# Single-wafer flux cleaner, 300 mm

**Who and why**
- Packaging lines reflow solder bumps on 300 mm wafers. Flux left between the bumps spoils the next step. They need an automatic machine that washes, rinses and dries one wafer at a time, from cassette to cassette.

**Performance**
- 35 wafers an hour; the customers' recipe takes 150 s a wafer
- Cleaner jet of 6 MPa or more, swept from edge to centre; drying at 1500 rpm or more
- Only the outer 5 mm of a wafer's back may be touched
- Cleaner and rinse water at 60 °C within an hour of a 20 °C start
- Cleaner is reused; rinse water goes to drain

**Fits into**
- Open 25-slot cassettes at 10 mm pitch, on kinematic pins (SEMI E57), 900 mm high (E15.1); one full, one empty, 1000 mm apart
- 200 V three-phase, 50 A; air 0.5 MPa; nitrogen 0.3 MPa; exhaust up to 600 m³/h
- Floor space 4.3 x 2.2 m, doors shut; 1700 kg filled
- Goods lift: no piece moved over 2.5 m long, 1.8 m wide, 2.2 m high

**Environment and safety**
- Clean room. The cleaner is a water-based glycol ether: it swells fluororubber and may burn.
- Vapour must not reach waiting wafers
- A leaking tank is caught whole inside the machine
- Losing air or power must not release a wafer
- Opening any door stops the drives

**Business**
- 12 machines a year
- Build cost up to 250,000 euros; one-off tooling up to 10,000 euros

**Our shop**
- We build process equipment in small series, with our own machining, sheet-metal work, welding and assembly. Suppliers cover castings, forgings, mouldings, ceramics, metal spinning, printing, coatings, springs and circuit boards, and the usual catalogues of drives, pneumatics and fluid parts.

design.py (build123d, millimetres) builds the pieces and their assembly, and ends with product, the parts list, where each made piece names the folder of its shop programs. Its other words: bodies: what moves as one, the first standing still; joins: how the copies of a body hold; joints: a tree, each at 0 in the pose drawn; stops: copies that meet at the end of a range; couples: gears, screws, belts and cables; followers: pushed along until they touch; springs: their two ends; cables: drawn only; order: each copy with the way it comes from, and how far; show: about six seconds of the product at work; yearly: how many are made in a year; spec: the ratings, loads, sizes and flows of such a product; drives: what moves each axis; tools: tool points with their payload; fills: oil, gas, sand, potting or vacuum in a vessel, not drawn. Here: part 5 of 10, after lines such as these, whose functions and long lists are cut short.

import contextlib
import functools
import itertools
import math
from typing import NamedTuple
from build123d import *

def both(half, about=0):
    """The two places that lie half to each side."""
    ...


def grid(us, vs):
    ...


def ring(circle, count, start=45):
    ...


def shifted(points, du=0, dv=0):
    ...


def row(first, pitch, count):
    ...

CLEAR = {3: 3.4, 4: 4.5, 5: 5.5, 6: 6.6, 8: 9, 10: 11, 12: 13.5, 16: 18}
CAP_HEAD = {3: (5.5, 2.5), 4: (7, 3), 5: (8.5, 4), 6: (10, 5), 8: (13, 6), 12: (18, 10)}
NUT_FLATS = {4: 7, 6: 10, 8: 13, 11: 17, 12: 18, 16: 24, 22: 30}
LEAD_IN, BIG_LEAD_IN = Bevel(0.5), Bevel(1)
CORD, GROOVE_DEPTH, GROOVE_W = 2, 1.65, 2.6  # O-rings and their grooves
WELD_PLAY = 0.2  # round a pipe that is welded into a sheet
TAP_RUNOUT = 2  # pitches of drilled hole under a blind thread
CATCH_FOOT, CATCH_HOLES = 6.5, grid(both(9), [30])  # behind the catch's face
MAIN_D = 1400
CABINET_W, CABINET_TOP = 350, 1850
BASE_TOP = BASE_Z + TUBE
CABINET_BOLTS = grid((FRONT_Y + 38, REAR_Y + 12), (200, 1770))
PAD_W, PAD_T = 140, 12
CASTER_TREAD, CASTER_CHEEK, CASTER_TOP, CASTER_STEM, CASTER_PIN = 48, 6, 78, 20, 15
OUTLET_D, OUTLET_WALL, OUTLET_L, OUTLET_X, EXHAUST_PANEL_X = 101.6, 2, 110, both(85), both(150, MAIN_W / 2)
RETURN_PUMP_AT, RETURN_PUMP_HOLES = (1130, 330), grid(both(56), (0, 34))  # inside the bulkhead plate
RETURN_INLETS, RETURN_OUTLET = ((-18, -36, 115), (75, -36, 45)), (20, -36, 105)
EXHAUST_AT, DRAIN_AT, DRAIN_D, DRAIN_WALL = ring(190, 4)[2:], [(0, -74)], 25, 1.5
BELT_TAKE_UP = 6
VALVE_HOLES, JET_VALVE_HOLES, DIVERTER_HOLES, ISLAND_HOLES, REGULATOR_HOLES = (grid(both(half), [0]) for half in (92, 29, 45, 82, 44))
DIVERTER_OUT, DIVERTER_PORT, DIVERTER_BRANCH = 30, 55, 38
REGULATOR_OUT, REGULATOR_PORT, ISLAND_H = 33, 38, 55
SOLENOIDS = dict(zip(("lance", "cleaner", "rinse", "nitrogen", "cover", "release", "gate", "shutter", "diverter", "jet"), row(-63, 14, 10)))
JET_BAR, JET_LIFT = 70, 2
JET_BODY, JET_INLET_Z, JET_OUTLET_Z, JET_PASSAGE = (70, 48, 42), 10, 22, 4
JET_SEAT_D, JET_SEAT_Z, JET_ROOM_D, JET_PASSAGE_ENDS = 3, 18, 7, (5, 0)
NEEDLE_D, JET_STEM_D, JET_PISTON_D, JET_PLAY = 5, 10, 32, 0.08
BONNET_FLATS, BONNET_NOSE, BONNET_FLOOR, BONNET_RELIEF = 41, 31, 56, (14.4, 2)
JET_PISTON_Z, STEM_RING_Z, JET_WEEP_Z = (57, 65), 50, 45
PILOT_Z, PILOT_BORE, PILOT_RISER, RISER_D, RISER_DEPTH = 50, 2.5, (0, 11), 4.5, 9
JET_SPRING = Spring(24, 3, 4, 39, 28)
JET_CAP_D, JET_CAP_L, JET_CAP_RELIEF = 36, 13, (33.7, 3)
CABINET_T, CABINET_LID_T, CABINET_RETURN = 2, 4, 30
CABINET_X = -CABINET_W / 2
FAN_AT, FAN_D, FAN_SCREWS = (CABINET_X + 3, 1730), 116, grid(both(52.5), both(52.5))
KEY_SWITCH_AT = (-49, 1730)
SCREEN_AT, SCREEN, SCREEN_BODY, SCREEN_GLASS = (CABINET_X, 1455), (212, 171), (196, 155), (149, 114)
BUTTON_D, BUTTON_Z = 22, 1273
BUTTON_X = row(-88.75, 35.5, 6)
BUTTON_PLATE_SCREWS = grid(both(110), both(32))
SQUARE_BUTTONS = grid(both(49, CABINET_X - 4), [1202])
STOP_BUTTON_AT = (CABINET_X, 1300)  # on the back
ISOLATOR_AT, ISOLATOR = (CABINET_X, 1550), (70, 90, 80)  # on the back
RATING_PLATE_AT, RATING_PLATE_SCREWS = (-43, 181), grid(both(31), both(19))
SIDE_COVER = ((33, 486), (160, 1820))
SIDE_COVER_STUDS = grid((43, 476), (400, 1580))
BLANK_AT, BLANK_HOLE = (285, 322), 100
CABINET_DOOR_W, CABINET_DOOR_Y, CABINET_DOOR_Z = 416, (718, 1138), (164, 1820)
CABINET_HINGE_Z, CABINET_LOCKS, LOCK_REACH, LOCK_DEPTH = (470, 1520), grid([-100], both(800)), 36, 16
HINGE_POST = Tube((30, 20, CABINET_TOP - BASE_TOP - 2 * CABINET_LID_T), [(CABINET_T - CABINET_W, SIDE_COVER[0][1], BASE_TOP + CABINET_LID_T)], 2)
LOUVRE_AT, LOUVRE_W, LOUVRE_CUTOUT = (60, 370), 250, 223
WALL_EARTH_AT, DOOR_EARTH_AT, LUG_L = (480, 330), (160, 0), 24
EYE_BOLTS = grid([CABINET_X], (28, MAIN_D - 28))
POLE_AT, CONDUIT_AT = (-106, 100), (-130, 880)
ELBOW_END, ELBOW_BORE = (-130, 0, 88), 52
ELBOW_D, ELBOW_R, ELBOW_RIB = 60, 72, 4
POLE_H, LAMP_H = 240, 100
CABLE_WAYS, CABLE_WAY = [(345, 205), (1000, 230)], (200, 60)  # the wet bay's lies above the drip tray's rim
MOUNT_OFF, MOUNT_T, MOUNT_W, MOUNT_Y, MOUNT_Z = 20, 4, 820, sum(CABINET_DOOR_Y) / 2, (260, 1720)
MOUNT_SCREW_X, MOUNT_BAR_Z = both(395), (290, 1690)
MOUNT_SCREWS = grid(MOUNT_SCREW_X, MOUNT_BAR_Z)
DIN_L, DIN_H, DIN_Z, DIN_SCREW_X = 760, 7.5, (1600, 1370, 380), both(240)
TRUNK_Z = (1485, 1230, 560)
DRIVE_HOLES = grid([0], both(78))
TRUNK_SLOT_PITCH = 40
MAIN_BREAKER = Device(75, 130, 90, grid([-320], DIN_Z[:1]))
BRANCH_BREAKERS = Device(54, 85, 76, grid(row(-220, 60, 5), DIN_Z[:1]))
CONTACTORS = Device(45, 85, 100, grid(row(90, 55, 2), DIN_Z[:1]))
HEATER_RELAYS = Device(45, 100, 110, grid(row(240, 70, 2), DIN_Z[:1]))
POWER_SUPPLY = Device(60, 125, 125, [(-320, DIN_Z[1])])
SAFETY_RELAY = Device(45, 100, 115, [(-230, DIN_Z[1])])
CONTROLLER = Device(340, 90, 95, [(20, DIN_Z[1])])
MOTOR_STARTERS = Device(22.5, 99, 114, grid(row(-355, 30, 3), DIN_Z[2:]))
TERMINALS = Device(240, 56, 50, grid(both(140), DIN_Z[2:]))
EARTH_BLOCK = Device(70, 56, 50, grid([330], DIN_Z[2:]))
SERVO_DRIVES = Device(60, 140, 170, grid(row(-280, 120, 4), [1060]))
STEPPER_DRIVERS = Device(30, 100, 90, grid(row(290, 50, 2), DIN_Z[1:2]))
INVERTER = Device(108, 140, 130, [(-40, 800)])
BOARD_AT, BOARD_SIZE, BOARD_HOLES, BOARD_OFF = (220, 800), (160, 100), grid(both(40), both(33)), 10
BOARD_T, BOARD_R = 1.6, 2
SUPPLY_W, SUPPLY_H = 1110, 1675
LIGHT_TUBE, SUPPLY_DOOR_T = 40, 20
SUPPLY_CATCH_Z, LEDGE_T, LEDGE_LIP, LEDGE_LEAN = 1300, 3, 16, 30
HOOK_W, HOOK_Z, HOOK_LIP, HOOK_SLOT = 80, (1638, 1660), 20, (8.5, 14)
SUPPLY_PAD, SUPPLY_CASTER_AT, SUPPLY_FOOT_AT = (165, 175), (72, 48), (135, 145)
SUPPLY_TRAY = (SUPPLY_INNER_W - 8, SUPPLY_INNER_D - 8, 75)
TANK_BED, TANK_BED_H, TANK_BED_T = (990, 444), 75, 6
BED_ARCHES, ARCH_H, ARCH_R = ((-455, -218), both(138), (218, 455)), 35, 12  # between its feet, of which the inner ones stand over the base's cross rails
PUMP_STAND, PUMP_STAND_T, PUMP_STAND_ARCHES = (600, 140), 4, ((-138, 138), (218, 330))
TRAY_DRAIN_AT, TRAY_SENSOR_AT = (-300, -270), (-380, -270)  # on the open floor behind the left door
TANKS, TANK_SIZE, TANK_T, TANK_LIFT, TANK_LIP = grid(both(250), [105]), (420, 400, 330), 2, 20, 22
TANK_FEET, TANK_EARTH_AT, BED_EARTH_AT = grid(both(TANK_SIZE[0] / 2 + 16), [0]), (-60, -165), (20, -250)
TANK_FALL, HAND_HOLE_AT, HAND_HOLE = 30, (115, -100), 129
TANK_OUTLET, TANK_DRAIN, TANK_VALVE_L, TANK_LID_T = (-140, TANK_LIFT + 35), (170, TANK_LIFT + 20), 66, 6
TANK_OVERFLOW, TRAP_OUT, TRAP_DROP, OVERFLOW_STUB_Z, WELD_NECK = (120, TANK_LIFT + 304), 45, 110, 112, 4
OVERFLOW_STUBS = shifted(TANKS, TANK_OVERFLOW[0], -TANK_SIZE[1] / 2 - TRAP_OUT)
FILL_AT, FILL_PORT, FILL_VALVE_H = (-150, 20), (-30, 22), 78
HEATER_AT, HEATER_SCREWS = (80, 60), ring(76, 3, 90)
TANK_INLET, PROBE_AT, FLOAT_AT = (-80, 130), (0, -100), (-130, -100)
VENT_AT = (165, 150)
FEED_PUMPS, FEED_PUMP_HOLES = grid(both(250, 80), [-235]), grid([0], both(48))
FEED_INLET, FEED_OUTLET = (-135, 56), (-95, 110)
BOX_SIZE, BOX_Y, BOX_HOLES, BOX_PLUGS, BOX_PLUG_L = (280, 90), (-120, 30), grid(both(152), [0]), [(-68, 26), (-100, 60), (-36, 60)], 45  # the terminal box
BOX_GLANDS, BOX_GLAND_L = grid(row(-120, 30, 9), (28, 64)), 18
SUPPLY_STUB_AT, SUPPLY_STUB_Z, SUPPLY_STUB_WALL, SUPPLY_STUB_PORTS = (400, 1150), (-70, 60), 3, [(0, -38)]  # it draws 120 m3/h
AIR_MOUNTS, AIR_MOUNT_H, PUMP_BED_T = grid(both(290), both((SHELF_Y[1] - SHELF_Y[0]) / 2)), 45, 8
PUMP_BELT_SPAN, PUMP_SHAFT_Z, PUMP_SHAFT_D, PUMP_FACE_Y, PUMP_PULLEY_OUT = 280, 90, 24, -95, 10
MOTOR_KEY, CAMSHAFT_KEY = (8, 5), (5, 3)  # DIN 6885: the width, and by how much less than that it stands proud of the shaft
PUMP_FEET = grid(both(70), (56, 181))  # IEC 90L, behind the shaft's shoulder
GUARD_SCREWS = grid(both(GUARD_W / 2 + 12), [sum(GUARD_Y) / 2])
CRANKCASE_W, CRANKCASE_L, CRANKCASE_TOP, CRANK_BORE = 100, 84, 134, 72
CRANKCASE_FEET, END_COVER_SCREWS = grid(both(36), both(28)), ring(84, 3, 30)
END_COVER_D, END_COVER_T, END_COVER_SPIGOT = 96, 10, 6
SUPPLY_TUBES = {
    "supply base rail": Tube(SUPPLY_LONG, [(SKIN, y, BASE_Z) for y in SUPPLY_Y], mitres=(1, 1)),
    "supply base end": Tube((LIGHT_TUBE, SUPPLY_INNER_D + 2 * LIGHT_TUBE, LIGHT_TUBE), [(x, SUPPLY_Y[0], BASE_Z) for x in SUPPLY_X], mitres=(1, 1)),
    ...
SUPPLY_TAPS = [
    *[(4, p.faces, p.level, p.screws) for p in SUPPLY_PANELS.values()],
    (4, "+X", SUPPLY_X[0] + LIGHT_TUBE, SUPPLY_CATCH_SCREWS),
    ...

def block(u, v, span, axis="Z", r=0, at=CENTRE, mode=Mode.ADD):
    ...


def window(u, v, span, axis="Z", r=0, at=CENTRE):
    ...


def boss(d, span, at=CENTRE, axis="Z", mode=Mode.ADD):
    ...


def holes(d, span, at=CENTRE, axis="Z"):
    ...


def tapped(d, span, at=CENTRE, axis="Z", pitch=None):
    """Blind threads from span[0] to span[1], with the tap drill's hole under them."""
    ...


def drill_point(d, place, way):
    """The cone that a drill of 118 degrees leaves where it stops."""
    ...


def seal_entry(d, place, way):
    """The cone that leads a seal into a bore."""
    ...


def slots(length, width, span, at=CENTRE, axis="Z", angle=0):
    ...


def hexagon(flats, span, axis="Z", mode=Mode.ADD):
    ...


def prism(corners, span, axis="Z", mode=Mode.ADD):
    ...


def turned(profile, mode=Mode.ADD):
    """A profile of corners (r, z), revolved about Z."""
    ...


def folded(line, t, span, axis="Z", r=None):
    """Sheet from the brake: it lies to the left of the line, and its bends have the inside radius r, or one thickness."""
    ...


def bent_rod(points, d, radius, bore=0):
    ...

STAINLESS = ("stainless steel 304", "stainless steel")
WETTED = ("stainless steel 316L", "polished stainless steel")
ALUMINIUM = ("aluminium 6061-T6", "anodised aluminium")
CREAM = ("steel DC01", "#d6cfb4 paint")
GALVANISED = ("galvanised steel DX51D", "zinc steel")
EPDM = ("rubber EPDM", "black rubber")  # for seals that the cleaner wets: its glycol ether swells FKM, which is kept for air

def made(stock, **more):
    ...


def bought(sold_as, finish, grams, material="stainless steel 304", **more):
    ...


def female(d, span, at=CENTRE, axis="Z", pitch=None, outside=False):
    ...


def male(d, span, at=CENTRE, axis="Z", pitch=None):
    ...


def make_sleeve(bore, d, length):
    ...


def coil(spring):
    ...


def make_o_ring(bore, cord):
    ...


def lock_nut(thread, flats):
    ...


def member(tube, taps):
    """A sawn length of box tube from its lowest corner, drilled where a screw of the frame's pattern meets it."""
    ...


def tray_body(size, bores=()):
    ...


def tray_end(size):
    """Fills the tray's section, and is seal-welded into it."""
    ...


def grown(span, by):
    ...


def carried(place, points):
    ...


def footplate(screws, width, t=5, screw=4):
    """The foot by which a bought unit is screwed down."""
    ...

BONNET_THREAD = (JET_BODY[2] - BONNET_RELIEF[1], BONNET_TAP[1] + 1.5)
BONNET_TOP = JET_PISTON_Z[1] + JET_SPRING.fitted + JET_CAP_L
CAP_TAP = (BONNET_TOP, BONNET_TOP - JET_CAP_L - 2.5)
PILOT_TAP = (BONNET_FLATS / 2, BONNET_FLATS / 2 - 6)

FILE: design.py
@made(STAINLESS, threads=male(16, BONNET_THREAD, pitch=1) + female(JET_CAP_D, CAP_TAP, pitch=1.5) + female(5, PILOT_TAP, [(0, PILOT_Z)], "Y"))
def make_jet_valve_bonnet():
    """Its nose shuts the needle's seal in, and its cup is the air cylinder. A weep hole lies between the liquid's seal and the air's."""
    shoulder, relief, (root, tip) = JET_BODY[2], BONNET_RELIEF[0] / 2, BONNET_THREAD
    with BuildPart() as bonnet:
        hexagon(BONNET_FLATS, (shoulder, BONNET_TOP))
        turned([(0, BONNET_NOSE), (7, BONNET_NOSE, LEAD_IN), (7, tip - 1), (8, tip), (8, root), (relief, root), (relief, shoulder), (0, shoulder)])
        tapped(JET_CAP_D, CAP_TAP, pitch=1.5)
        for d, floor in ((JET_PISTON_D, BONNET_FLOOR), (JET_STEM_D, BONNET_NOSE + 3), (NEEDLE_D, BONNET_NOSE)):
            holes(d, (floor, BONNET_TOP))
        for d, mouth in ((JET_PISTON_D, CAP_TAP[1] - 1.5 * TAP_RUNOUT), (JET_STEM_D, BONNET_FLOOR)):
            seal_entry(d, (0, 0, mouth), (0, 0, -1))
        tapped(5, PILOT_TAP, [(0, PILOT_Z)], "Y")
        holes(PILOT_BORE, (PILOT_RISER[1], PILOT_TAP[0]), [(0, PILOT_Z)], "Y")
        holes(RISER_D, (BONNET_FLOOR - RISER_DEPTH, BONNET_FLOOR), [PILOT_RISER])
        drill_point(RISER_D, (*PILOT_RISER, BONNET_FLOOR - RISER_DEPTH), (0, 0, -1))
        holes(2, (-BONNET_FLATS / 2, 0), [(0, JET_WEEP_Z)], "Y")
    return bonnet.part


NEEDLE_CONE = math.tan(math.radians(30))
STEM_GROOVES = ((JET_STEM_D, STEM_RING_Z), (JET_PISTON_D, sum(JET_PISTON_Z) / 2))


@made(("stainless steel 17-4PH", "stainless steel"))
def make_jet_valve_stem():
    """Needle, piston and the post that stops its lift, in one piece. The needle's cone lies on the seat's edge."""
    needle, stem, piston = ((d - JET_PLAY) / 2 for d in (NEEDLE_D, JET_STEM_D, JET_PISTON_D))
    (under, over), step, post = JET_PISTON_Z, BONNET_NOSE + 4, JET_SPRING.d / 2 - JET_SPRING.wire - 0.5
    tip, cone = (JET_SEAT_Z + (r - JET_SEAT_D / 2) / NEEDLE_CONE for r in (0.75, needle))
    top = over + JET_SPRING.fitted - JET_LIFT
    with BuildPart() as spindle:
        turned([(0, tip), (0.75, tip), (needle, cone), (needle, step), (stem, step, LEAD_IN), (stem, under), (piston, under, LEAD_IN), (piston, over, LEAD_IN),
            (post, over), (post, top, BIG_LEAD_IN), (0, top)])
        for d, z in STEM_GROOVES:
            (low, high), root = both(GROOVE_W / 2, z), d / 2 - GROOVE_DEPTH
            turned([(root, low), (d / 2, low), (d / 2, high), (root, high)], Mode.SUBTRACT)
    return spindle.part


@made(STAINLESS)
def make_jet_valve_spring():
    return coil(JET_SPRING)


@made(STAINLESS, threads=male(JET_CAP_D, (-JET_CAP_RELIEF[1], -JET_CAP_L), pitch=1.5))
def make_jet_valve_cap():
    """Its thread takes hold before the spring is pressed; its hole vents the spring's room."""
    crest, relief, root = JET_CAP_D / 2, JET_CAP_RELIEF[0] / 2, -JET_CAP_RELIEF[1]
    with BuildPart() as plug:
        hexagon(BONNET_FLATS, (0, 6))
        turned([(0, -JET_CAP_L), (crest, -JET_CAP_L, BIG_LEAD_IN), (crest, root), (relief, root), (relief, 0), (0, 0)])
        holes(4, (-JET_CAP_L, 6))
    return plug.part


@bought("ORING 5x2", "black rubber", 0.08, EPDM[0])
def make_needle_o_ring():
    return make_o_ring(5, CORD)


@bought("ORING 6.5x2", "black rubber", 0.15, "rubber FKM")
def make_stem_o_ring():
    return make_o_ring(6.5, CORD)


@bought("ORING 28.5x2", "black rubber", 0.55, "rubber FKM")
def make_piston_o_ring():
    return make_o_ring(28.5, CORD)


PILOT_FITTING_L = 16


@bought("push-in fitting M5 for tube 4", "nickel", 4, "brass CW617N", threads=male(5, (0, -4)))
def make_pilot_fitting():
    with BuildPart() as fitting:
        boss(5, (-4, 0))
        hexagon(8, (0, PILOT_FITTING_L))
        holes(2.5, (-4, PILOT_FITTING_L))
    return fitting.part


@bought("three-way ball valve DN20 with spring-return air actuator", "stainless steel", 1200, "stainless steel 316")
def make_drain_diverter():
    with BuildPart() as valve:
        footplate(DIVERTER_HOLES, 56)
        block(both(28), both(28), (5, 55), r=6)
        block(both(38), both(22), (55, 100), r=8)
        for d, mode in ((DRAIN_D, Mode.ADD), (20, Mode.SUBTRACT)):
            boss(d, both(DIVERTER_PORT), [(0, DIVERTER_OUT)], "Y", mode)
            boss(d, (-DIVERTER_BRANCH, 0), [(0, DIVERTER_OUT)], "X", mode)
    return valve.part


@bought("self-priming diaphragm pump that may run dry, with strainer and two inlets, PVDF, 200 V 90 W, 12 L/min", "white plastic", 2600, "PVDF")
def make_return_pump():
    """At the low end of both diverters' hoses: it lifts the used cleaner back into its tank, and runs on until the line is blown empty."""
    (x, level, reach), (side, _, out) = RETURN_INLETS
    with BuildPart() as pump:
        footplate(RETURN_PUMP_HOLES, 90)
        block(both(40), (-66, 0), (5, 85), r=6)
        boss(70, (0, 120), [(0, out)], "Y")
        for inlet, outlet, mode in ((DRAIN_D, 16, Mode.ADD), (20, 9, Mode.SUBTRACT)):
            boss(inlet, (out - 12, reach), [(x, level)], mode=mode)
            boss(inlet - 1, (x, side), [(level, out)], "X", mode)
            boss(outlet, (out + 20, RETURN_OUTLET[2]), [RETURN_OUTLET[:2]], mode=mode)
    return pump.part


@bought("solenoid valve island, 10 stations, 24 V 10 W", "light grey plastic", 700, "PBT-GF30")
def make_valve_island():
    with BuildPart() as island:
        footplate(ISLAND_HOLES, 70)
        block(both(74), both(35), (5, 28))
        block(both(6), both(33), (28, ISLAND_H), at=grid(SOLENOIDS.values(), [0]))
    return island.part


@bought("filter regulator 1/4 with gauge and pressure switch 24 V, 0.05 to 0.85 MPa", "light grey paint", 420, "aluminium A380",
    threads=female(10, (REGULATOR_PORT, REGULATOR_PORT - 10), [(0, REGULATOR_OUT)], "X", 1))
def make_regulator():
    with BuildPart() as regulator:
        footplate(REGULATOR_HOLES, 40)
        block(both(25), both(22), (5, 58), r=4)
        boss(38, (-105, 70), [(0, REGULATOR_OUT)], "Y")
        boss(40, (58, 76))
        block(both(12), (24, 54), (45, 70), r=2)
        boss(18, both(REGULATOR_PORT), [(0, REGULATOR_OUT)], "X")
        holes(7, both(REGULATOR_PORT), [(0, REGULATOR_OUT)], "X")
        holes(10, (REGULATOR_PORT - 10, REGULATOR_PORT), [(0, REGULATOR_OUT)], "X")
    return regulator.part


# ======================================================================================================================
# Control cabinet
# ======================================================================================================================
CABINET_Z = (BASE_TOP, CABINET_TOP)
CABINET_WALL_Y = (CABINET_RETURN, MAIN_D - CABINET_RETURN)
BUTTONS = shifted(grid(BUTTON_X, [0]), CABINET_X, BUTTON_Z)
CABINET_CATCHES = [Pos(CABINET_T - CABINET_W, y) * Rot(0, 0, -90) for y in both(45, sum(CABINET_DOOR_Y) / 2)]


def cabinet_end():
    folded([(-CABINET_W, CABINET_RETURN), (-CABINET_W, 0), (0, 0), (0, CABINET_RETURN)], CABINET_T, CABINET_Z)


@made(CREAM)
def make_cabinet_front():
    span = (0, CABINET_T)
    with BuildPart() as front:
        cabinet_end()
        holes(FAN_D, span, [FAN_AT], "Y")
        holes(CLEAR[4], span, shifted(FAN_SCREWS, *FAN_AT), "Y")
        window(both(SCREEN_BODY[0] / 2), both(SCREEN_BODY[1] / 2), span, "Y", at=[SCREEN_AT])
        holes(BUTTON_D + 0.5, span, [*BUTTONS, *SQUARE_BUTTONS, KEY_SWITCH_AT], "Y")
        holes(3, span, shifted(BUTTON_PLATE_SCREWS, CABINET_X, BUTTON_Z) + shifted(RATING_PLATE_SCREWS, *RATING_PLATE_AT), "Y")
    return front.part


@made(CREAM)
def make_cabinet_back():
    with BuildPart() as back:
        cabinet_end()
        holes(BUTTON_D + 0.5, (0, CABINET_T), [STOP_BUTTON_AT, ISOLATOR_AT], "Y")
    return back.part


@made(CREAM)
def make_cabinet_inner_wall():
    span = (-CABINET_T, 0)
    with BuildPart() as wall:
        block(CABINET_WALL_Y, CABINET_Z, span, "X")
        holes(CLEAR[6], span, CABINET_BOLTS, "X")
        slots(*CABLE_WAY, span, CABLE_WAYS, "X")
        holes(6, span, [WALL_EARTH_AT], "X")
    return wall.part


@made(CREAM)
def make_cabinet_door_frame():
    span = (0, CABINET_T)
    with BuildPart() as frame:
        block(CABINET_WALL_Y, CABINET_Z, span, "X")
        window(grown(SIDE_COVER[0], -20), grown(SIDE_COVER[1], -20), span, "X", r=5)
        window(grown(CABINET_DOOR_Y, CABINET_DOOR_W / 2 + 4), grown(CABINET_DOOR_Z, 3), span, "X", r=2)
        holes(5, span, SIDE_COVER_STUDS, "X")
    return frame.part


def cabinet_lid():
    block(grown((-CABINET_W, 0), -CABINET_T), grown((0, MAIN_D), -CABINET_T), (0, CABINET_LID_T), r=CABINET_T)


@made(CREAM)
def make_cabinet_floor():
    with BuildPart() as floor:
        cabinet_lid()
        holes(4, (0, CABINET_LID_T), [p for place in CABINET_CATCHES for p in carried(place, CATCH_HOLES)])
    return floor.part


CONDUIT_SCREWS = ring(80, 3, 0)


@made(CREAM, threads=female(16, (0, CABINET_LID_T), [POLE_AT], pitch=1))
def make_cabinet_top():
    span = (0, CABINET_LID_T)
    with BuildPart() as top:
        cabinet_lid()
        holes(CLEAR[12], span, EYE_BOLTS)
        holes(16, span, [POLE_AT])
        holes(ELBOW_BORE, span, [CONDUIT_AT])
        holes(4, span, shifted(CONDUIT_SCREWS, *CONDUIT_AT))
    return top.part


@made(CREAM)
def make_cabinet_side_cover():
    span = (-CABINET_T, 0)
    with BuildPart() as cover:
        block(*SIDE_COVER, span, "X", r=3)
        holes(BLANK_HOLE, span, [BLANK_AT], "X")
        holes(4, span, SIDE_COVER_STUDS, "X")
    return cover.part


@bought("STUD M4x12", CREAM[1], 1.2, "mild steel S235")
def make_clinch_stud():
    with BuildPart() as stud:
        boss(4, (0, 12))
    return stud.part


@bought("STUD M6x16", "zinc steel", 3.6, "mild steel S235")
def make_earth_stud():
    with BuildPart() as stud:
        boss(6, (0, 16))
    return stud.part


@bought("lock nut M6 with serrated flange, DIN 6923", "zinc steel", 3.5, "mild steel S235", threads=female(6, (0, 6)))
def make_earth_nut():
    with BuildPart() as flanged:
        boss(14, (0, 1.2))
        hexagon(NUT_FLATS[6], (0, 6))
        holes(6, (0, 6))
    return flanged.part


@bought("earth screw M6x8 with captive toothed lock washer", "stainless steel", 5, threads=male(6, (0, -8)))
def make_earth_screw():
    head, key = CAP_HEAD[6]
    with BuildPart() as screw:
        boss(6, (-8, 0))
        boss(11, (0, 1))
        boss(head, (1, 7))
        hexagon(key, (4, 7), mode=Mode.SUBTRACT)
    return screw.part


@bought("ring terminal M6 for 6 mm2", "tin", 2.5, "copper")
def make_earth_lug():
    with BuildPart() as lug:
        boss(12, (0, 1))
        block((0, LUG_L), both(2), (0, 1))
        boss(6, (LUG_L - 10, LUG_L), [(0, 3.5)], "X")
        holes(4, (LUG_L - 10, LUG_L), [(0, 3.5)], "X")
        holes(6.4, (0, 1))
    return lug.part


@bought("snap-in blanking plug for a hole of 100", "#d6cfb4 plastic", 45, "PA6")
def make_blanking_plug():
    neck = BLANK_HOLE / 2 - 0.05
    with BuildPart() as plug:
        turned([(0, 5), (54, 5), (60, 2), (60, 0), (neck, 0), (neck, -CABINET_T), (neck + 0.65, -CABINET_T), (neck - 0.5, -10), (neck - 1.5, -10), (neck - 1.5, 2),
            (0, 2)])
    return plug.part


@made(CREAM)
def make_cabinet_door():
    """Seen from outside, its face at z = 0 and its hinges at the right; turned upside down it is the other door."""
    half, middle, span = CABINET_DOOR_W / 2, sum(CABINET_DOOR_Z) / 2, (-CABINET_T, 0)
    with BuildPart() as door:
        folded([(half, -18), (half, 0), (-half, 0), (-half, -18)], CABINET_T, both(CABINET_DOOR_Z[1] - middle), "Y")
        window(both(LOUVRE_CUTOUT / 2), both(LOUVRE_CUTOUT / 2), span, r=4, at=[(LOUVRE_AT[0], LOUVRE_AT[1] - middle)])
        holes(6, span, [DOOR_EARTH_AT])
        holes(BUTTON_D + 0.2, span, CABINET_LOCKS)
    return door.part


LOCK = "rear-mounted quarter-turn lock M22x1 with detent, for a double-bit key"


@bought(LOCK, "stainless steel", 40, threads=male(BUTTON_D, (-CABINET_T, 5), pitch=1))
def make_lock_housing():
    """In a door whose face lies at z = 0."""
    with BuildPart() as housing:
        boss(BUTTON_D, (-LOCK_DEPTH, 5))
        boss(28, (-CABINET_T - 3, -CABINET_T))
        holes(12.1, (-LOCK_DEPTH, 5))
        holes(16.2, (-8, 5))
    return housing.part


@bought(LOCK, "stainless steel", 35)
def make_lock_cam():
    """Locked, its cranked tongue lies along +Y behind the door frame."""
    heel, toe = -LOCK_DEPTH - 0.1, -CABINET_T - 0.1
    with BuildPart() as cam:
        folded([(LOCK_REACH, toe), (21, toe), (14, heel), (-9, heel)], 3, both(8), "X", 1)
        turned([(0, heel), (6, heel), (6, -7.9), (8, -7.9), (8, -5), (2.5, -5), (2.5, 2), (0, 2)])
        block(both(1), both(5.5), (-5, 1))
    return cam.part


@bought("red padlockable handle on a yellow plate for a main isolator, barrel M22x1", "red plastic", 70, "PA6", threads=male(BUTTON_D, (0, -14), pitch=1))
def make_isolator_handle():
    with BuildPart() as handle:
        block(both(33), both(33), (0, 6), r=5)
        boss(56, (6, 18))
        block(both(7), both(30), (18, 38), r=4)
        holes(8, both(7), grid((-16, 0, 16), [28]), "X")
        boss(BUTTON_D, (-14, 0))
    return handle.part


@bought("main isolator, 3 poles, 200 V 63 A, with terminal shrouds, for a hole of 22", "dark grey plastic", 320, "PA6-GF30", threads=female(BUTTON_D, (0, 14), pitch=1))
def make_main_isolator():
    wide, high, deep = ISOLATOR
    with BuildPart() as isolator:
        block(both(wide / 2), both(high / 2), (0, deep), r=4)
        holes(BUTTON_D, (0, 14))
    return isolator.part


@bought("snap-in filter louvre 250 x 250", "dark grey plastic", 380, "ABS")
def make_filter_louvre():
    half, neck = LOUVRE_W / 2, LOUVRE_CUTOUT / 2 - 0.05
    with BuildPart() as louvre:
        block(both(half), both(half), (0, 6), r=5)
        block(both(neck), both(neck), (-CABINET_T, 0), r=4)
        prism(barbed(neck, CABINET_T), both(neck - 20), "X")
        window(both(neck - 2), both(neck - 2), (-16, 2))
        window(both(neck - 8), both(5), (0, 6), at=grid([0], row(-90, 20, 10)))
    return louvre.part


def barbed(half, t):
    """The section of a body that snaps into a sheet of thickness t."""
    side = [(half, 0), (half, -t), (half + 0.65, -t), (half - 0.5, -16)]
    return side + [(-v, z) for v, z in side[::-1]]


TOUCH = "touch screen 7.5 inch, 24 V 12 W, with spring clips"


@bought(TOUCH, "#26262c plastic", 1500, "PC-ABS V0")
def make_touch_screen():
    with BuildPart() as screen:
        block(both(SCREEN[0] / 2), both(SCREEN[1] / 2), (0, 6), r=3)
        block(both(SCREEN_BODY[0] / 2), both(SCREEN_BODY[1] / 2), (-48, 0))
        prism(barbed(SCREEN_BODY[1] / 2, CABINET_T), both(70), "X")
        window(both(SCREEN_GLASS[0] / 2), both(SCREEN_GLASS[1] / 2), (3, 6))
        holes(4, (5, 6), [(-(SCREEN[0] + SCREEN_GLASS[0]) / 4, 0)])  # the power lamp's window
    return screen.part


@bought(TOUCH, "#8fd0ee plastic", 45, "PC")
def make_screen_glass():
    with BuildPart() as glass:
        block(both(SCREEN_GLASS[0] / 2), both(SCREEN_GLASS[1] / 2), (3, 5))
    return glass.part


def label_plate(screws, rim):
    with BuildPart() as plate:
        block(both(screws[-1][0] + rim), both(screws[-1][1] + rim), (0, 1), r=2)
        holes(CLEAR[3], (0, 1), screws)
    return plate.part


@made(("aluminium 5052-H32", "anodised aluminium"))
def make_button_plate():
    blank = label_plate(BUTTON_PLATE_SCREWS, 6)
    with BuildPart() as plate:
        add(blank)
        holes(BUTTON_D + 0.5, (0, 1), grid(BUTTON_X, [0]))
    return plate.part


@made(("aluminium 5052-H32", "black anodised aluminium"))
def make_rating_plate():
    return label_plate(RATING_PLATE_SCREWS, 5)


def operator(sold_as, colour):
    """A device for a panel hole of 22 (IEC 60947-5-1)."""
    return bought(sold_as, f"{colour} plastic", 32, "PA6", threads=male(BUTTON_D, (0, -16), pitch=1))


def operator_body():
    boss(BUTTON_D, (-16, 0))
    boss(BUTTON_D - 2, (-44, -16))


def round_button():
    with BuildPart() as push:
        operator_body()
        turned([(0, 0), (14.5, 0), (14.5, 7, 1.5), (12, 7), (12, 11, 2), (0, 11)])
    return push.part


@operator("lit push button 22, green, 24 V", "#2ee69a")
def make_power_button():
    return round_button()


@operator("push button 22, red", "#a82820")
def make_off_button():
    return round_button()


@operator("selector switch 22, two positions", "black")
def make_mode_selector():
    with BuildPart() as selector:
        operator_body()
        boss(29, (0, 9))
        prism(carried(Rot(0, 0, 45), [(-3, -14), (3, -14), (3, 14), (-3, 14)]), (9, 22))
    return selector.part


@operator("push button 22, green", "#1f7470")
def make_start_button():
    return round_button()


@operator("lit push button 22, red, 24 V", "#ff6a55")
def make_cycle_stop_button():
    return round_button()


@operator("push button 22, yellow", "#d09a18")
def make_reset_button():
    return round_button()


SQUARE_STOP = "guarded square stop button 22, red, two break contacts"


@operator(SQUARE_STOP, "#4a4040")
def make_square_button():
    with BuildPart() as push:
        operator_body()
        block(both(17), both(17), (0, 12), r=2)
        window(both(13), both(13), (4, 12), r=1)
    return push.part


@bought(SQUARE_STOP, "#d03048 plastic", 3, "PC")
def make_square_lens():
    with BuildPart() as lens:
        block(both(10), both(10), (4, 11), r=1.5)
    return lens.part


@operator("emergency stop button 22, mushroom 40, two break contacts", "red")
def make_emergency_stop():
    with BuildPart() as push:
        operator_body()
        turned([(0, 0), (14.5, 0), (14.5, 8), (10, 8), (10, 18), (20, 18), (20, 30, 8), (0, 30)])
    return push.part


KEY_SWITCH = "key switch 22 for service mode, two positions, with its key"


@operator(KEY_SWITCH, "black")
def make_key_switch():
    with BuildPart() as switch:
        operator_body()
        block(both(16), both(16), (0, 6), r=2)
        boss(28, (6, 16))
        holes(12, (4, 16))
    return switch.part


@bought(KEY_SWITCH, "nickel", 12, "nickel silver")
def make_service_key():
    """In its plug."""
    with BuildPart() as key:
        boss(12, (4, 16))
        prism([(-4, 16), (4, 16), (4, 20), (11, 23, 3), (11, 40, 7), (-11, 40, 7), (-11, 23, 3), (-4, 20)], both(1), "X")
        holes(4.5, both(1), [(0, 35)], "X")
    return key.part


@bought("ring nut M22x1", "nickel", 10, "brass CW617N", threads=female(BUTTON_D, (0, 5), pitch=1))
def make_ring_nut():
    return lock_nut(BUTTON_D, 27)


FAN = "axial fan 120 x 38 with brushless motor, 24 V 6 W"


@bought(FAN, "black plastic", 190, "PBT-GF30", threads=female(4, (0, -10), FAN_SCREWS))
def make_fan_case():
    with BuildPart() as case:
        block(both(60), both(60), (-38, 0), r=6)
        holes(FAN_D, (-38, 0))
        block(both(59), both(3), (-38, -35))
        block(both(3), both(59), (-38, -35))
        boss(48, (-38, -34))
        boss(10, (-34, -12))
        holes(4, (-10, 0), FAN_SCREWS)
    return case.part


@bought(FAN, "#3a3a42 plastic", 90, "PBT-GF30")
def make_fan_rotor():
    with BuildPart() as rotor:
        boss(50, (-33.9, -3))
        with Locations((0, 0, -18)), PolarLocations(37, 7):
            Box(35, 30, 1.5, rotation=(45, 0, 0))
        holes(10.1, (-34, -11.9))
    return rotor.part


@bought("wire fan guard 120", "chrome", 40, "mild steel S235")
def make_fan_guard():
    corner = math.hypot(*FAN_SCREWS[0]) - 3
    with BuildPart() as guard:
        for d in row(116, -17, 5):
            boss(d, (1.6, 3.2))
            holes(d - 3.2, (1.6, 3.2))
        for turn in (45, 135):
            prism(carried(Rot(0, 0, turn), [(-corner, -1), (corner, -1), (corner, 1), (-corner, 1)]), (0, 1.6))
        boss(9, (0, 1.6), FAN_SCREWS)
        holes(CLEAR[4], (0, 1.6), FAN_SCREWS)
    return guard.part


@bought("eye bolt DIN 580 M12", "zinc steel", 170, "mild steel S235", threads=male(12, (0, -20)))
def make_eye_bolt():
    with BuildPart() as eye:
        turned([(0, -20), (6, -20), (6, 0), (15, 0), (15, 5), (9, 13), (0, 13)])
        with Locations((0, 0, 29)):
            Torus(21, 6, rotation=(0, 90, 0))
    return eye.part


@bought("signal lamp 24 V 6 W, three colours and buzzer, on a pole", "aluminium", 250, ALUMINIUM[0], threads=male(16, (0, -16), pitch=1))
def make_signal_lamp():
    with BuildPart() as lamp:
        turned([(6, -16), (8, -16), (8, 0), (14, 0), (14, 6), (9, 6), (9, POLE_H - 40), (20, POLE_H - 30), (20, POLE_H + LAMP_H, 8), (0, POLE_H + LAMP_H),
            (0, POLE_H), (6, POLE_H)])
    return lamp.part


@bought("angled mains inlet plug 200 V 63 A, three poles and earth, on a flanged elbow 60", "zinc steel", 880, "aluminium A380")
def make_mains_inlet():
    end, axis, rib = ELBOW_END[0], ELBOW_END[1:], make_sleeve(ELBOW_D - ELBOW_RIB, ELBOW_D + ELBOW_RIB, ELBOW_RIB)
    with BuildPart() as inlet:
        bent_rod([(0, 0, 0), (0, 0, ELBOW_END[2]), ELBOW_END], ELBOW_D, ELBOW_R, ELBOW_BORE)
        with Locations(*[Pos(-ELBOW_R, 0, ELBOW_END[2] - ELBOW_R) * Rot(0, -angle, 0) * Pos(ELBOW_R, 0) for angle in row(10, 10, 8)]):
            add(rib)
        boss(92, (0, 4))
        holes(ELBOW_BORE, (0, 4))
        holes(CLEAR[4], (0, 4), CONDUIT_SCREWS)
        boss(ELBOW_BORE + 12, (end, end - 45), [axis], "X")
        holes(ELBOW_BORE + 4, (end - 10, end - 45), [axis], "X")
        boss(8, (end - 10, end - 38), shifted(ring(34, 4), *axis), "X")
        boss(ELBOW_BORE + 2, (end, end + 12), [axis], "X")
    return inlet.part


@made(("mild steel S235", "#d6cfb4 paint"))
def make_mounting_bar():
    with BuildPart() as bar:
        block(both(MOUNT_W / 2), both(6), (0, MOUNT_OFF))
        holes(6, (0, MOUNT_OFF), grid(MOUNT_SCREW_X, [0]))
    return bar.part


@made(("mild steel S235", "#d6cfb4 paint"))
def make_hinge_post():
    """Behind the narrow web between side cover and door, where the front door's hinges are welded."""
    return member(HINGE_POST, [])


DRIVE_SCREWS = [screw for place in SERVO_DRIVES.places + INVERTER.places for screw in shifted(DRIVE_HOLES, *place)]


@made(GALVANISED)
def make_mounting_plate():
    """Seen from the doors, its face at z = 0."""
    span = (-MOUNT_T, 0)
    with BuildPart() as plate:
        block(both(MOUNT_W / 2), MOUNT_Z, span, r=5)
        holes(CLEAR[6], span, MOUNT_SCREWS)
        holes(4, span, grid(DIN_SCREW_X, DIN_Z + TRUNK_Z) + DRIVE_SCREWS)
        holes(4.2, span, shifted(BOARD_HOLES, *BOARD_AT))
    return plate.part


@bought("top-hat rail EN 60715, 35 x 7.5", "zinc steel", 340, "galvanised steel DX51D")
def make_din_rail():
    right = [(13.5, 0), (13.5, DIN_H - 1), (17.5, DIN_H - 1), (17.5, DIN_H), (12.5, DIN_H), (12.5, 1)]
    with BuildPart() as bar:
        prism(right + [(-u, v) for u, v in right[::-1]], both(DIN_L / 2), "X")
        holes(CLEAR[4], (0, 1), grid(DIN_SCREW_X, [0]))
    return bar.part


@bought("slotted wiring duct 40 x 60", "grey plastic", 260, "PVC")
def make_wiring_duct():
    with BuildPart() as duct:
        block(both(DIN_L / 2), both(20), (0, 60))
        window(both(DIN_L / 2), both(18), (2, 60))
        window(both(5), both(20), (12, 60), at=grid(row(-9 * TRUNK_SLOT_PITCH, TRUNK_SLOT_PITCH, 19), [0]))
        holes(CLEAR[4], (0, 2), grid(DIN_SCREW_X, [0]))
    return duct.part


def din_device(size):
    """Its clip goes behind the rail's flanges; the terminals lie on its two shoulders."""
    width, height, depth, _ = size
    with BuildPart() as device:
        block(both(width / 2), both(height / 2), (DIN_H - 3, 0.7 * depth))
        block(both(width / 2), both(min(22.5, height / 4)), (0.7 * depth, depth))
        window(both(width / 2), both(17.5), (DIN_H - 1, DIN_H))
        window(both(width / 2), both(16), (0, DIN_H))
    return device.part


@bought("main breaker with earth leakage trip 30 mA, 3 poles, 200 V 50 A, with rail clip", "dark grey plastic", 750, "PA6-GF30")
def make_main_breaker():
    return din_device(MAIN_BREAKER)


@bought("circuit breaker, 3 poles, 200 V 16 A, with rail clip", "light grey plastic", 330, "PA6-GF30")
def make_branch_breaker():
    return din_device(BRANCH_BREAKERS)


@bought("contactor, 3 poles, 50 A, coil 24 V, with rail clip", "dark grey plastic", 480, "PA6-GF30")
def make_contactor():
    return din_device(CONTACTORS)


@bought("motor starter with overload relay 0.18 to 2.4 A, 3 poles, 200 V, control 24 V, with rail clip", "dark grey plastic", 220, "PA6-GF30")
def make_motor_starter():
    """One for each feed pump, set to 0.7 A, and one for the return pump, set to 0.5 A."""
    return din_device(MOTOR_STARTERS)


@bought("solid-state relay with heat sink, 3 poles, 200 V 25 A, with rail clip", "black plastic", 420, "PA6-GF30")
def make_heater_relay():
    return din_device(HEATER_RELAYS)


@bought("power supply 200 V to 24 V 10 A, with rail clip", "aluminium", 900, "aluminium 5052-H32")
def make_power_supply():
    return din_device(POWER_SUPPLY)


@bought("safety relay, two channels, 24 V, four contacts of 6 A, with rail clip", "yellow plastic", 300, "PA6-GF30")
def make_safety_relay():
    return din_device(SAFETY_RELAY)


@bought("programmable controller with motion, temperature and input-output units, 24 V 30 W, with rail clip", "dark grey plastic", 1600, "PC-ABS V0")
def make_controller():
    return din_device(CONTROLLER)


@bought("stepper driver 24 V 3 A, with rail clip", "dark grey plastic", 300, "PC-ABS V0")
def make_stepper_driver():
    return din_device(STEPPER_DRIVERS)


@bought("terminal block, 40 ways of 4 mm2, eight of them fused, with rail clip", "grey plastic", 420, "PA6")
def make_terminal_block():
    return din_device(TERMINALS)


@bought("earth terminal block, 8 ways of 16 mm2, with rail clip", "#9fb520 plastic", 210, "PA6")
def make_earth_block():
    return din_device(EARTH_BLOCK)


def drive_box(size):
    width, height, depth, _ = size
    with BuildPart() as box:
        block(both(width / 2), both(84), (0, 4))
        block(both(width / 2), both(height / 2), (4, depth))
        block(both(6), both(18), (depth, depth + 10), at=grid([0], both(35)))
        holes(CLEAR[4], (0, 4), DRIVE_HOLES)
    return box.part


@bought("two-axis servo drive 200 V, 2 x 400 W, with safe torque off", "light grey plastic", 1500, "PC-ABS V0")
def make_servo_drive():
    return drive_box(SERVO_DRIVES)


@bought("inverter 200 V 1500 W with safe torque off", "dark grey plastic", 1500, "PC-ABS V0")
def make_inverter():
    return drive_box(INVERTER)


@made(("FR4", "green plastic"))
def make_interface_board():
    """Leak sensors and the exhaust switches each hold a relay in both channels of the safety loop; most sensors reach the controller through optocouplers."""
    with BuildPart() as board:
        block(both(BOARD_SIZE[0] / 2), both(BOARD_SIZE[1] / 2), (0, BOARD_T), r=BOARD_R)
        holes(3.2, (0, BOARD_T), BOARD_HOLES)
    return board.part


@bought(f"STANDOFF M3x{BOARD_OFF}", "zinc steel", 0.5, "mild steel S235")
def make_board_standoff():
    return make_sleeve(3, 4.2, BOARD_OFF)


# ======================================================================================================================
# Supply cabinet
# ======================================================================================================================

@made(STAINLESS)
def make_supply_base_rail():
    return member(SUPPLY_TUBES["supply base rail"], SUPPLY_TAPS)


@made(STAINLESS)
def make_supply_base_end():
    return member(SUPPLY_TUBES["supply base end"], SUPPLY_TAPS)


@made(STAINLESS)
def make_supply_cross_rail():
    return member(SUPPLY_TUBES["supply cross rail"], SUPPLY_TAPS)


@made(STAINLESS)
def make_supply_post():
    return member(SUPPLY_TUBES["supply post"], SUPPLY_TAPS)


@made(STAINLESS)
def make_supply_rail():
    return member(SUPPLY_TUBES["supply rail"], SUPPLY_TAPS)


@made(STAINLESS)
def make_pump_bearer():
    return member(SUPPLY_TUBES["pump bearer"], SUPPLY_TAPS)


@made(STAINLESS, threads=female(16, (0, PAD_T), [SUPPLY_FOOT_AT]) + female(CASTER_STEM, (0, PAD_T), [SUPPLY_CASTER_AT]))
def make_supply_pad():
    with BuildPart() as pad:
        block((5, SUPPLY_PAD[0]), (5, SUPPLY_PAD[1]), (0, PAD_T), r=5)
        holes(16, (0, PAD_T), [SUPPLY_FOOT_AT])
        holes(CASTER_STEM, (0, PAD_T), [SUPPLY_CASTER_AT])
    return pad.part


@made(STAINLESS)
def make_door_ledge():
    """The lift-off doors stand on it; their weight keeps them behind its leaning lip."""
    with BuildPart() as ledge:
        folded([(SUPPLY_DOOR_T, 0), (0, 0), *ring(2 * LEDGE_LIP, 1, 90 + LEDGE_LEAN)], LEDGE_T, both(SUPPLY_W / 2 - 6), "X")
    return ledge.part


@made(STAINLESS)
def make_door_hook():
    """Welded to the top rail. It stands through a slot in the door's top flange, so the door cannot tip out until it is lifted."""
    low, knee = HOOK_Z
    with BuildPart() as hook:
        folded(shifted([(0, low - knee), (0, 0), *ring(2 * HOOK_LIP, 1, 90 + LEDGE_LEAN)], SUPPLY_DOOR_T, knee), LEDGE_T, both(HOOK_W / 2), "X")
    return hook.part


@made(STAINLESS)
def make_supply_tray():
    return tray_body(SUPPLY_TRAY, [(16.5, [TRAY_DRAIN_AT]), (DRAIN_D + WELD_PLAY, OVERFLOW_STUBS)])


@made(STAINLESS)
def make_supply_tray_end():
    return tray_end(SUPPLY_TRAY)


def trestle(size, places, t, r, arches):
    """A channel under two places, with its top at z = 0. Liquid and a mop pass through the arches in its legs."""
    x, y = (sum(pair) / 2 for pair in zip(*places))
    front, back = both(size[1] / 2, y)
    folded([(back, -TANK_BED_H), (back, 0), (front, 0), (front, -TANK_BED_H)], t, both(size[0] / 2, x), "X", r)
    for arch in arches:
        window(arch, both(ARCH_H, -TANK_BED_H), (front, back), "Y", r=ARCH_R)


@made(STAINLESS)
def make_tank_bed():
    """Holds the tanks clear of the tray, whose front third stays open."""
    span = (-TANK_BED_T, 0)
    with BuildPart() as bed:
        trestle(TANK_BED, TANKS, TANK_BED_T, 2 * TANK_BED_T, BED_ARCHES)
        window(both(170), both(160), span, r=30, at=TANKS)
        holes(6, span, [screw for place in TANKS for screw in shifted(TANK_FEET, *place)])
    return bed.part

@made(STAINLESS)
def make_feed_pump_stand():
    with BuildPart() as stand:
        trestle(PUMP_STAND, FEED_PUMPS, PUMP_STAND_T, 1.5 * PUMP_STAND_T, PUMP_STAND_ARCHES)
        holes(6, (-PUMP_STAND_T, 0), [BED_EARTH_AT, *(screw for place in FEED_PUMPS for screw in shifted(FEED_PUMP_HOLES, *place))])
    return stand.part


@bought("weld-in tank overflow with bottle trap, tail 25", "stainless steel", 260, "stainless steel 316L")
def make_tank_overflow():
    """In the tank's wall, which lies under z = 0. The liquid in its trap keeps the drain's air out."""
    axis = [(0, TRAP_OUT)]
    with BuildPart() as overflow:
        boss(50, (30 - TRAP_DROP, 16), axis, "Y")  # the weir inside is left out
        for d, mode in ((DRAIN_D, Mode.ADD), (DRAIN_D - 2 * DRAIN_WALL, Mode.SUBTRACT)):
            boss(d, (-WELD_NECK, TRAP_OUT), mode=mode)
            boss(d, (-TRAP_DROP, -20), axis, "Y", mode)
        holes(47, (32 - TRAP_DROP, 14), axis, "Y")
    return overflow.part


TANK_TOP = TANK_LIFT + TANK_SIZE[2]


@made(WETTED)
def make_tank_body():
    """Its floor falls toward the drain."""
    half = TANK_SIZE[1] / 2
    with BuildPart() as body:
        folded([(-half - TANK_LIP, TANK_TOP), (-half, TANK_TOP), (-half, TANK_LIFT), (half, TANK_LIFT + TANK_FALL), (half, TANK_TOP), (half + TANK_LIP, TANK_TOP)],
            TANK_T, both(TANK_SIZE[0] / 2), "X")
        holes(16.5, (-half, TANK_T - half), [TANK_OUTLET, TANK_DRAIN], "Y")
        holes(DRAIN_D + WELD_PLAY, (-half, TANK_T - half), [TANK_OVERFLOW], "Y")
    return body.part


@made(WETTED)
def make_tank_end():
    """Closes the body and stands on its folded foot."""
    face = TANK_SIZE[0] / 2
    with BuildPart() as end:
        folded([(face, TANK_TOP + TANK_T), (face, 0), (face + 28, 0)], TANK_T, both(TANK_SIZE[1] / 2 + 3), "Y")
        holes(CLEAR[6], (0, TANK_T), TANK_FEET[1:])
    return end.part


TANK_PORTS = [PROBE_AT, FLOAT_AT, FILL_AT, VENT_AT]


@made(WETTED, threads=female(16, (0, TANK_LID_T), TANK_PORTS, pitch=1) + female(10, (0, TANK_LID_T), [TANK_INLET], pitch=1))
def make_tank_lid():
    """Seal-welded on: the tank breathes only through its vent, and is cleaned through its hand hole."""
    span = (0, TANK_LID_T)
    with BuildPart() as lid:
        block(both(TANK_SIZE[0] / 2 + TANK_T), both(TANK_SIZE[1] / 2 + TANK_LIP), span, r=4)
        holes(56, span, [HEATER_AT])
        holes(4, span, shifted(HEATER_SCREWS, *HEATER_AT))
        holes(HAND_HOLE - 4, span, [HAND_HOLE_AT])
        holes(16, span, TANK_PORTS)
        holes(10, span, [TANK_INLET])
        holes(6, span, [TANK_EARTH_AT])
    return lid.part


@bought("weld-on hand hole DIN 32676 DN125: ferrule, EPDM gasket, cap and clamp", "polished stainless steel", 1500, "stainless steel 316L")
def make_hand_hole():
    neck = HAND_HOLE / 2
    with BuildPart() as port:  # drawn shut and in one
        turned([(neck - 2, 0), (neck, 0), (neck, 18), (83, 18, 3), (83, 38, 3), (70, 38), (70, 34), (0, 34), (0, 28), (neck - 2, 28)])
        block(both(14), (-100, -80), (20, 36), r=3)
    return port.part


@bought("tank vent filter 0.2 micron, PTFE membrane, M16x1", "white plastic", 40, "PP", threads=male(16, (0, -12), pitch=1))
def make_vent_filter():
    with BuildPart() as vent:
        turned([(4, -12), (8, -12), (8, 0), (12, 0), (12, 12), (24, 16), (24, 56, 4), (4, 56)])
    return vent.part


@bought("terminal box IP66 with earth bar, parted power and signal terminals, 18 glands and three multipole plugs", "stainless steel", 3400)
def make_terminal_box():
    half, deep = BOX_SIZE[0] / 2, BOX_SIZE[1]
    with BuildPart() as box:
        footplate(BOX_HOLES, 30, screw=6)
        block(both(half), BOX_Y, (0, deep - 12), r=5)
        block(both(half + 2), grown(BOX_Y, 2), (deep - 12, deep), r=7)
        boss(20, (BOX_Y[0] - BOX_GLAND_L, BOX_Y[0]), BOX_GLANDS, "Y")
        boss(32, (-half - BOX_PLUG_L, -half), BOX_PLUGS, "X")
    return box.part


SUPPLY_STUB_TAPS = [(d, (side * OUTLET_D / 2, side * (OUTLET_D / 2 - SUPPLY_STUB_WALL))) for d, side in ((10, 1), (16, -1))]


@made(STAINLESS, threads=[thread for d, span in SUPPLY_STUB_TAPS for thread in female(d, span, SUPPLY_STUB_PORTS, "Y", 1)])
def make_supply_exhaust_stub():
    """Through the rear panel, for the fab's duct. Inside, it has the exhaust switch on top and the cleaner tank's vent below."""
    with BuildPart() as stub:
        boss(OUTLET_D, SUPPLY_STUB_Z)
        holes(OUTLET_D - 2 * SUPPLY_STUB_WALL, SUPPLY_STUB_Z)
        for d, (mouth, _) in SUPPLY_STUB_TAPS:
            holes(d, (0, mouth), SUPPLY_STUB_PORTS, "Y")
    return stub.part


@bought("solenoid fill valve, angle pattern, spring closed, orifice 3, M16x1, 24 V 8 W", "stainless steel", 310, "stainless steel 316", threads=male(16, (0, -12), pitch=1))
def make_fill_valve():
    mouth, level = FILL_PORT
    with BuildPart() as valve:
        boss(16, (-12, 0))
        hexagon(27, (0, 36))
        block(both(15), both(18), (36, FILL_VALVE_H), r=4)
        boss(16, (mouth, 0), [(0, level)], "X")
        holes(8, (mouth, 0), [(0, level)], "X")
        holes(9, (-12, level - 8))
        holes(3, (-12, level))
    return valve.part


@bought("flanged immersion heater with EPDM gasket, three-phase, 200 V 3000 W, with thermostat and thermal cut-out", "stainless steel", 1300, "stainless steel 316")
def make_tank_heater():
    with BuildPart() as heater:
        boss(90, (0, 5))
        boss(58, (5, 65))
        for y in (-13, 0, 13):
            bent_rod([(-16, y, 0), (-16, y, -300), (16, y, -300), (16, y, 0)], 8, 14)
        holes(CLEAR[4], (0, 5), HEATER_SCREWS)
    return heater.part


def probe(d, length):
    with BuildPart() as sensor:
        boss(d, (-length, 0))
        boss(16, (-16, 0))
        hexagon(22, (0, 8))
        boss(18, (8, 45))
    return sensor.part


@bought("temperature probe Pt100, M16x1", "stainless steel", 130, "stainless steel 316", threads=male(16, (0, -16), pitch=1))
def make_temperature_probe():
    return probe(6, 240)


@bought("level probe with three switch points, M16x1, 24 V", "stainless steel", 200, "stainless steel 316", threads=male(16, (0, -16), pitch=1))
def make_level_probe():
    return probe(12, 310)


@bought("magnet-drive gear pump with bypass valve and motor, 200 V 120 W, 8 L/min at 0.6 MPa", "grey paint", 4800, "stainless steel 316")
def make_feed_pump():
    (mouth, high), (port, top) = FEED_INLET, FEED_OUTLET
    axis = [(0, high)]
    with BuildPart() as pump:
        block(both(42), both(58), (0, 4), r=5)
        block(both(38), both(22), (4, 30))
        boss(80, (-50, 90), axis, "X")
        boss(66, (-115, -50), axis, "X")
        boss(16, (high, top), [(port, 0)])
        boss(16, (mouth, port), axis, "X")
        holes(9, (mouth, port), axis, "X")
        holes(9, (high - 4, top), [(port, 0)])
        holes(CLEAR[6], (0, 4), FEED_PUMP_HOLES)
    return pump.part


@bought("air cushion mount 60 x 45, M6", "black rubber", 150, "rubber CR", threads=male(6, (0, -10)) + female(6, (AIR_MOUNT_H, AIR_MOUNT_H - 14)))
def make_air_mount():
    with BuildPart() as cushion:
        turned([(0, -10), (3, -10), (3, 0), (18, 0), (18, 5), (30, 5, 10), (30, AIR_MOUNT_H - 5, 10), (18, AIR_MOUNT_H - 5), (18, AIR_MOUNT_H), (0, AIR_MOUNT_H)])
        holes(6, (AIR_MOUNT_H - 14, AIR_MOUNT_H))
    return cushion.part


PUMP_AXES = both(PUMP_BELT_SPAN / 2)
PUMP_MIDDLE = CRANKCASE_L / 2 + END_COVER_T  # behind its face
MOTOR_FOOT_SCREWS = shifted(PUMP_FEET, PUMP_AXES[0], PUMP_FACE_Y)
PUMP_SCREWS = shifted(CRANKCASE_FEET, PUMP_AXES[1], PUMP_FACE_Y + PUMP_MIDDLE)


@made(STAINLESS)
def make_pump_bed():
    span = (-PUMP_BED_T, 0)
    with BuildPart() as bed:
        block(both(315), both(175), span, r=12)
        holes(CLEAR[6], span, AIR_MOUNTS)
        holes(8, span, MOTOR_FOOT_SCREWS)
        holes(CLEAR[8], span, PUMP_SCREWS)
        holes(4, span, GUARD_SCREWS)
    return bed.part


PUMP_MOTOR = "induction motor IEC 90L, IP55, 200 V 1500 W, 1730 rpm at 60 Hz"


@bought(PUMP_MOTOR, "grey paint", 16000, "aluminium A380")
def make_pump_motor_case():
    """The shaft leaves along +Z, and the feet lie below it at -Y; their slots tension the belt."""
    sole = (-PUMP_SHAFT_Z, 10 - PUMP_SHAFT_Z)
    with BuildPart() as case:
        turned([(0, 0), (34, 0), (86, -18, 8), (86, -44), (60, -44), (60, -68), (86, -68), (86, -169), (60, -169), (60, -193), (88, -193), (88, -285, 18),
            (0, -285)])
        block(both(40), (-PUMP_SHAFT_Z, 0), (-191, -46))
        block(both(40), (70, 130), (-160, -76), r=5)
        block(both(86), (-198, -38), sole, "Y", r=6)
        slots(CLEAR[8] + BELT_TAKE_UP, CLEAR[8], sole, [(x, -y) for x, y in PUMP_FEET], "Y")
        holes(PUMP_SHAFT_D + 0.1, (-30, 0))
    return case.part


@bought(PUMP_MOTOR, "steel", 290, "steel C45")
def make_pump_motor_shaft():
    """With the key that comes in it."""
    size, depth = MOTOR_KEY
    with BuildPart() as shaft:
        boss(PUMP_SHAFT_D, (-30, 50))
        block(both(size / 2), (-depth, size - depth), (5, 45), at=[(0, PUMP_SHAFT_D / 2)])
    return shaft.part
